**Background**

Hobbyists and small workshops build regulators, filters, attenuators and sensor amplifiers that need a small, tidy case. We want to sell them an empty project enclosure as a kit. The buyer cuts a circuit board to fit, makes holes in the ends for sockets or cables, and closes the case. It lies on a bench or in cable trunking.

**Goals**

- Take a standard 1.6 mm circuit board at least 19 x 45 mm, at a choice of heights. At one of these heights or more, leave room over the middle 12 mm of its width for parts 14 mm tall on one side and 3 mm leads on the other.
- Let the user reach a board that is wired to sockets at both ends without unsoldering it. Ordinary hand tools must be enough, and the case must survive 20 openings.
- Shed 1.5 W from one part fixed against a wall, with the outside no more than 40 K above the room.
- Have a durable black finish.

**Constraints**

- Volume: 50,000 kits a year.
- Factory cost: at most 3 dollars for a complete kit.
- Outside, with everything fitted: at most 28 x 28 x 60 mm, to lie in the trunking.
- Empty mass: at most 35 g, since the case may hang in a lead.
- Nothing may stand more than 0.5 mm out from the end faces, where it would catch on cables.
- Loads: 100 N from a hand leaning on the top, and 100 N from a plug pushed into a socket at the middle of either end, in a hole up to 10 mm across.
- Environment: dry, indoors, protection to IP40. Extra-low voltage only.

**Design reasoning**

**What the board and the trunking leave me**

The board sets the inside and the trunking sets the outside. Between a 19 mm board and a 28 mm limit I have 4.5 mm a side for walls, board support and fastenings. I settle on a body 25 mm square and 50 mm long, which takes a board of 21.4 x 49.5 mm and stays well inside the limits.

The heat decides the material first. With 1.5 W entering at one spot, what matters is how far a wall carries heat before the air takes it, roughly √(k·t/h). For a 1.25 mm wall and h = 10 W/m²K, that is about 5 mm in plastic and about 160 mm in aluminium. A plastic box would have a hot patch; an aluminium one warms all over. Zinc casting also spreads heat, but the two body halves I arrive at below would weigh 85 mm² x 50 mm x 2 x 6.6 mg/mm³ = 56 g in zinc, over the 35 g limit before any ends are fitted. Aluminium it is.

**Getting at a board wired at both ends**

The simplest aluminium case is a one-piece tube with two end plates. It has no seam, but a board wired to sockets in both plates cannot be drawn out past either of them. It also needs a hollow extrusion die, which costs more than a solid one. Folded sheet opens easily, but 1.2 mm of sheet holds fewer than three turns of an M2.5 thread, so it needs inserts, and it has no board slots.

So I split the body lengthwise into two U-shaped shells. Take out the four upper screws and the upper shell lifts away, leaving the board and both plates on the lower one. A deep tray with a flat lid would do the same with two profiles and two dies. If the seam runs at half height, with a tongue on one wall and a socket in the other, a shell turned over mates with its own copy. One solid die then makes every shell, which serves the cost limit directly. 100,000 shells a year use a little over a tonne of profile, plenty to pay for the die.

**The seam**

The tongue is 0.8 mm thick and 0.9 mm high. Its socket is 1.1 mm wide and 1.2 mm deep, so the shoulders meet before the tongue bottoms. I would like less than 0.3 mm of side play, but the extrusion can put 0.1 mm on the tongue and take 0.1 mm off the socket, and the anodic layer takes about 0.03 mm more. At 0.2 mm the worst pair binds; at 0.3 mm it still has 0.07 mm, as long as the walls are not spread or pinched.

The socket needs a 0.8 mm lip on each side, which makes the wall 2.7 mm thick at the seam. Lower down it is 1.5 mm, and that 1.2 mm step becomes the depth of the board slots. Each shell has two pairs of slots, 2 mm wide, with a 0.9 mm rib between them, so the case offers four board heights. The lowest pair uses the tops of the screw bosses as its ledge.

**Screws in the corners**

Each inside corner carries a channel for an M2.5 screw, on a 19 mm pitch. The die forms it at the 2.05 mm core size, so nothing has to be drilled. A 1.3 mm slit toward the middle keeps it an open shape that a solid die can make, and after the slit's edges are rounded about 265° of the bore is still metal. I tap it 8 mm deep. Self-tapping screws would save that step, but I don't trust them to find the same thread through 20 openings.

Pan heads would stand about 2 mm off the ends, so the screws are countersunk, M2.5 x 8 to ISO 7046, with a PH1 recess. An M3 head is 5.5 mm across. The plate's edge is 3.15 mm from the screw centre, which would leave 0.4 mm, all of it taken by the rounded edge. Moving the screws inward would cost room for parts.

**The end plates**

A plate is 25.3 mm square, so it covers the body with 0.15 mm to spare all round. The screw hole is 3.1 mm and the countersink 5.1 mm, which makes the cone 1.0 mm deep. In 1.2 mm sheet that leaves a 0.2 mm land; in 1.0 mm sheet it would leave a knife edge. The heads stand 0.2 mm proud. Sinking them flush takes a 5.5 mm countersink, which would leave no land at all.

The cone of the head reaches 0.1 mm past the plate's inner face, so each channel gets a 3.2 mm chamfered mouth, which also starts the tap. The screw goes 6.6 mm into the shell. Less the chamfers at mouth and tip, that is about 6 mm of thread, or 2.4 diameters.

At 0.25 N m a screw pulls about 0.25 / (0.2 x 0.0025) = 500 N. The smallest permitted head, 4.4 mm, bears on 7.7 mm² of plate: 65 MPa, against a yield near 160 MPa.

**Making them**

The shells are 6063-T6, extruded, sawn to length, chamfered, tapped, tumbled and black anodised. Paint at 0.06 mm a face would use up 0.24 mm of the seam's 0.3 mm, while anodising hardly changes the fit. The process asks for one section from end to end, rounded corners and no deep narrow gaps; the socket, at 1.2 mm deep and 1.1 mm wide, is easy. Both shells of a kit must come from one setting of the saw stop, or the plates won't lie flat.

The outside has five narrow grooves on the socket wall, and two grooves and a wide flute on the tongue wall. The difference shows the user which way round the shells go. A panel 20 mm wide and 0.25 mm deep runs along the flat face. Between the flute and the lowest board slot the side wall is just under 1 mm thick.

The plates are 5052-H32 strip, pierced and blanked in a progressive die, then countersunk in a jig and anodised. Pressing the countersinks in would be cheaper, but their rims are only 0.6 mm from the plate's edge and the displaced metal would bulge it. The screws are bought, one kind throughout.

**Putting it together**

The lower shell lies open side up and the upper one drops onto it. The far plate goes on with four screws, the user slides the board in, and the near plate closes the case. A board already wired at both ends is slid endwise into the lower shell first, one plate passing over the open shell, before the upper shell and the plates go on. The plates bridge the seam and stop the shells sliding or lifting apart.

**Check against the brief**

- Board: met. The case takes 21.4 x 49.5 mm at four heights. In the lowest slots there is at least 16 mm above the board and 4 mm below it, where 14 and 3 mm are asked, between bosses 14 mm apart. The two middle heights leave 13 mm on the taller side.
- Access: met for the upper side of the board, with four screws and a PH1 driver. The underside can be reached only if the leads are long enough to draw the board out. The kit therefore needs a leaflet, not yet among its pieces, telling the user to leave 15 mm of slack in the leads at one end: with all eight screws out, that plate then lifts the 12.65 + 0.9 = 13.55 mm it needs to clear the tongue and follows the board out over the open shell. Whether the slack folds away beside tall parts is to be tested. The 20 openings are to be tested.
- Heat: to be tested. With one face on the bench, 5,000 mm² at 10 W/m²K gives 1.5 / 0.05 = 30 K if the heat spreads evenly, against 40 K allowed. The dry seam will hold some of it back, and confined air in the trunking will add to the rise; both have to be worked out before release.
- Finish: black anodising throughout, with blackened screws. Its wear is to be tested.
- Volume: not yet shown. One profile die and one plate die serve the whole kit, but 50,000 kits also take 400,000 tapped holes and 400,000 countersinks a year, and the machine time for these is still to be worked out.
- Cost: not costed; suppliers' quotes must be set against the 3 dollar limit. The single solid die, like shells and plates, undrilled channels and one bought screw serve it.
- Size: met, 25.3 x 25.3 x 52.8 mm over the screw heads, within 28 x 28 x 60 mm.
- Mass: met, about 29 g of the 35 g allowed. Each shell is 85 mm² x 50 mm x 2.7 mg/mm³ = 11.5 g.
- End faces: met. Heads stand 0.2 mm proud, or 0.35 mm if the profile's scatter puts a screw off centre; the limit is 0.5 mm.
- Hand on top: met. Taking the floor as a beam 22.3 mm long between the seams, the moment is 100 x 22.3 / 4 = 558 N mm. On 50 x 1.25² / 6 = 13 mm³ that is 43 MPa, against about 170 MPa.
- Plug: to be tested. A blank plate spanning 22 mm sees 550 / 6.07 = 91 MPa. A 10 mm hole raises that to 150 MPa, close to yield, though this ignores the support at two of its edges. It also ignores the stress peak at the hole. The pierced plate must be calculated with both before its die is cut, and made thicker than 1.2 mm if it yields.
- IP40: to be tested. The widest seam I expect is 0.3 mm, well below the 1 mm probe.

I accept some weak spots. Seam play allows a step of 0.15 mm if the screws don't centre the shells. At the limits of the extrusion the seam may stand 0.3 mm open, with the tongue still 0.6 mm in. The board is guided, not clamped, so it can rattle. The anodic layer insulates, so the pieces are not reliably bonded together and the case is no dependable shield. At extra-low voltage, the only use allowed, it needs no protective earth if the supply is safely isolated from the mains (SELV).

design.py (build123d, millimetres) builds the pieces and their assembly, and ends with product, the parts list, where each made piece names the folder of its shop programs. Its other words: bodies: what moves as one, the first standing still; order: each copy with the way it comes from, and how far; carries: the load of its use; yearly: how many are made in a year; spec: the ratings, loads, sizes and flows of such a product.

FILE: design.py
"""Split aluminium project enclosure for extra-low voltage, sold empty: two like shells, two end plates, eight screws."""
from build123d import *


# Body
SIZE = 25
LENGTH = 50
CORNER_R = 2
HALF = SIZE / 2
WALL = 1.5
FLOOR = 1.5
INNER_R = 0.4  # corners of the die inside the shell
SEAM_R = 0.2
FINE_R = 0.1  # edges of the grooves, the flute and the panel

# Sunk panel in the top
PANEL_W = 20
PANEL_DEPTH = 0.25

# Side walls, measured from the seam: five grooves in one, two and a flute in the other
# The far side of the case has the same pattern upside down
GROOVE_W = 1
GROOVE_DEPTH = 0.3
GROOVE_FIRST = 2.5
GROOVE_PITCH = 1.5
GROOVES_PLAIN_SIDE = 5
GROOVES_FLUTE_SIDE = 2
FLUTE_FROM = 5.5
FLUTE_W = 3.5
FLUTE_DEPTH = 0.6

# Seam: a tongue on one wall, its socket in the other, so a shell turned over mates with itself
TONGUE_W = 0.8
TONGUE_H = 0.9
SEAM_PLAY = 0.3  # outlasts the die's scatter and the anodic layer
LIP = 0.8
RAIL_W = TONGUE_W + SEAM_PLAY + 2 * LIP

# Screw: ISO 7046 M2.5 x 8, 90 degree head, PH1 recess
THREAD_D = 2.5
THREAD_PITCH = 0.45
SCREW_LENGTH = 8
HEAD_D = 4.5  # the standard allows 4.4 to 4.7; the countersink takes them all
HEAD_H = 1.5
HEAD_RIM = HEAD_H - (HEAD_D - THREAD_D) / 2
HEAD_EDGE_R = 0.2
RECESS_SPAN = 2.9
RECESS_WING = 0.6
RECESS_CORE = 1.3
RECESS_DEPTH = 1.5
RECESS_FLANK = 63.5  # the Phillips wing, 26.5 degrees to the axis
RECESS_TAPER = 10
TIP_CHAMFER = 0.3

# Screw channels in the corners, open to the cavity and tapped M2.5 at both ends
SCREW_PITCH = 19
CORE_D = THREAD_D - THREAD_PITCH
BOSS_R = 2.5
SLIT_W = 1.3
SLIT_ANGLE = 45
TAP_DEPTH = 8
MOUTH_D = 3.2  # clears the cone of the head
CHANNELS = [(side * SCREW_PITCH / 2, -SCREW_PITCH / 2) for side in (-1, 1)]

# Slots for the user's circuit board: standard 1.6 mm laminate, cut to 21.4 x 49.5
SLOT_W = 2
SLOT_RIB = 0.9
SLOT_PAIRS = 2
LEDGE = SCREW_PITCH / 2 - BOSS_R

# End plate
PLATE_T = 1.2
PLATE_RIM = 0.15
PLATE_SIZE = SIZE + 2 * PLATE_RIM
PLATE_R = 2
EDGE_R = 0.4  # the outer edge, rolled by the blanking die and tumbled
SINK_D = 5.1  # no wider, so that a land of 0.2 stays under it
HOLE_D = 3.1  # ISO 273 coarse clearance for M2.5
HEAD_PROUD = HEAD_RIM - (SINK_D - HEAD_D) / 2

DOWN = (Align.CENTER, Align.MAX)
UP = (Align.CENTER, Align.MIN)


def shell_section():
    """The extruded profile, open side up, with the seam on y = 0."""
    with BuildSketch() as cavity:
        Rectangle(SIZE - 2 * RAIL_W, HALF - FLOOR, align=DOWN)
        with Locations(*[(0, n * (SLOT_W + SLOT_RIB) - LEDGE) for n in range(SLOT_PAIRS)]):
            Rectangle(SIZE - 2 * WALL, SLOT_W, align=UP)
        with Locations(*CHANNELS):
            Rectangle(2 * BOSS_R, 2 * BOSS_R, mode=Mode.SUBTRACT)
        boss_corners = cavity.vertices().sort_by_distance((0, -LEDGE))[:2]
        fillet([v for v in cavity.vertices() if v.Y < -SEAM_R and v not in boss_corners], INNER_R)
        fillet(cavity.vertices().sort_by_distance((0, -LEDGE))[:2], BOSS_R)

    with BuildSketch() as section:
        Rectangle(SIZE, HALF, align=DOWN)
        fillet(section.vertices().group_by(Axis.Y)[0], CORNER_R)
        add(cavity.sketch, mode=Mode.SUBTRACT)

        # Screw channels, slit toward the middle of the case
        with Locations(*CHANNELS):
            Circle(CORE_D / 2, mode=Mode.SUBTRACT)
        with Locations(*[Location(at, side * SLIT_ANGLE) for side, at in zip((-1, 1), CHANNELS)]):
            Rectangle(SLIT_W, BOSS_R, align=UP, mode=Mode.SUBTRACT)
        fillet(section.vertices(Select.LAST), INNER_R)

        # Tongue and socket
        with Locations((HALF - RAIL_W / 2, 0)):
            Rectangle(TONGUE_W, TONGUE_H, align=UP)
        with Locations((RAIL_W / 2 - HALF, 0)):
            Rectangle(TONGUE_W + SEAM_PLAY, TONGUE_H + SEAM_PLAY, align=DOWN, mode=Mode.SUBTRACT)
        fillet(section.vertices().filter_by_position(Axis.Y, -TONGUE_H - SEAM_PLAY, TONGUE_H), SEAM_R)

        # Grooves, flute and panel
        for side, count in ((-1, GROOVES_PLAIN_SIDE), (1, GROOVES_FLUTE_SIDE)):
            with Locations(*[(side * HALF, -GROOVE_FIRST - n * GROOVE_PITCH) for n in range(count)]):
                Rectangle(2 * GROOVE_DEPTH, GROOVE_W, mode=Mode.SUBTRACT)
            fillet(section.vertices(Select.LAST), FINE_R)
        with BuildLine():
            flute = SagittaArc((HALF, -FLUTE_FROM - FLUTE_W), (HALF, -FLUTE_FROM), FLUTE_DEPTH)
            Line(flute @ 1, flute @ 0)
        make_face(mode=Mode.SUBTRACT)
        fillet(section.vertices(Select.LAST), FINE_R)
        with Locations((0, -HALF)):
            Rectangle(PANEL_W, PANEL_DEPTH, align=UP, mode=Mode.SUBTRACT)
        fillet(section.vertices(Select.LAST), FINE_R)
    return section.sketch


def make_shell():
    section = shell_section()
    with BuildPart() as shell:
        with BuildSketch(Plane.YZ):
            add(section)
        extrude(amount=LENGTH / 2, both=True)
        for end in (-1, 1):
            with Locations(*[Location((end * LENGTH / 2, y, z), (0, end * 90, 0)) for y, z in CHANNELS]):
                CounterSinkHole(THREAD_D / 2, MOUTH_D / 2, TAP_DEPTH, counter_sink_angle=90)
    return shell.part


def make_end_plate():
    with BuildPart() as plate:
        with BuildSketch():
            RectangleRounded(PLATE_SIZE, PLATE_SIZE, PLATE_R)
        extrude(amount=PLATE_T)
        fillet(plate.edges().group_by(Axis.Z)[-1], EDGE_R)
        with Locations((0, 0, PLATE_T)), GridLocations(SCREW_PITCH, SCREW_PITCH, 2, 2):
            CounterSinkHole(HOLE_D / 2, SINK_D / 2, counter_sink_angle=90)
    return plate.part


def make_screw():
    """Bought. The top of the head lies on z = 0."""
    with BuildPart() as screw:
        with BuildSketch(Plane.XZ):
            Polygon((0, 0), (0, -SCREW_LENGTH), (THREAD_D / 2, -SCREW_LENGTH), (THREAD_D / 2, -HEAD_H),
                    (HEAD_D / 2, -HEAD_RIM), (HEAD_D / 2, 0), align=None)
        revolve(axis=Axis.Z)
        chamfer(screw.edges().group_by(Axis.Z)[0], TIP_CHAMFER)
        fillet(screw.edges().group_by(Axis.Z)[-1], HEAD_EDGE_R)
        for plane in (Plane.XZ, Plane.YZ):
            with BuildSketch(plane):
                Trapezoid(RECESS_SPAN, RECESS_DEPTH, RECESS_FLANK, rotation=180, align=UP)
            extrude(amount=RECESS_WING / 2, both=True, mode=Mode.SUBTRACT)
        with BuildSketch():
            Rectangle(RECESS_CORE, RECESS_CORE, rotation=45)
        extrude(amount=-RECESS_DEPTH, taper=RECESS_TAPER, mode=Mode.SUBTRACT)
    return screw.part


if __name__ == "__main__":
    shell, plate, screw = make_shell(), make_end_plate(), make_screw()
    middle = Pos(0, 0, PLATE_SIZE / 2)
    near = middle * Location((-LENGTH / 2, 0, 0), (0, -90, 0))
    far = middle * Location((LENGTH / 2, 0, 0), (0, 90, 0))
    seats = [Pos(0, 0, PLATE_T + HEAD_PROUD) * at for at in GridLocations(SCREW_PITCH, SCREW_PITCH, 2, 2)]
    assembly = Compound(children=[
        middle * shell,  # Shell-1
        middle * Rot(180, 0, 0) * shell,  # Shell-2
        near * plate,  # End plate-1
        far * plate,  # End plate-2
        *[near * seat * screw for seat in seats],  # Screw
        *[far * seat * screw for seat in seats],  # Screw
    ])

product = {
    "name": "Extruded aluminium project enclosure",
    "yearly": 50000,
    "pieces": {
        "Shell": {"folder": "shell", "material": "aluminium 6063-T6", "finish": "black anodised"},
        "End plate": {"folder": "end_plate", "material": "aluminium 5052-H32", "finish": "black anodised"},
        "Screw": {"bought": "countersunk cross-recess screw ISO 7046 M2.5x8", "material": "steel", "finish": "blackened steel",
                  "threads": [{"male": True, "d": THREAD_D, "pitch": THREAD_PITCH,
                               "from": [0, 0, -HEAD_H], "to": [0, 0, -SCREW_LENGTH]}]},
    },
    "bodies": {"case": ["Shell-1"]},
    "order": [
        {"put": ["Shell-1"]},
        {"put": ["Shell-2"], "from": [0, 0, 1], "travel": 15},
        {"put": ["End plate-2"], "from": [1, 0, 0], "travel": 10},
        {"put": [f"Screw-{n}" for n in range(5, 9)], "from": [1, 0, 0], "travel": 15},
        {"put": ["End plate-1"], "from": [-1, 0, 0], "travel": 10},
        {"put": [f"Screw-{n}" for n in range(1, 5)], "from": [-1, 0, 0], "travel": 15},
    ],
    "carries": [{"on": ["Shell-2"], "newtons": 100}],
    "spec": {"size": [LENGTH + 2 * (PLATE_T + HEAD_PROUD), PLATE_SIZE, PLATE_SIZE], "grams": 29, "ip": 40,
             "loads": [{"on": "End plate-1", "newtons": 100, "way": [1, 0, 0],  # a plug pushed home
                        "at": [-LENGTH / 2 - PLATE_T, 0, PLATE_SIZE / 2]}]},
}
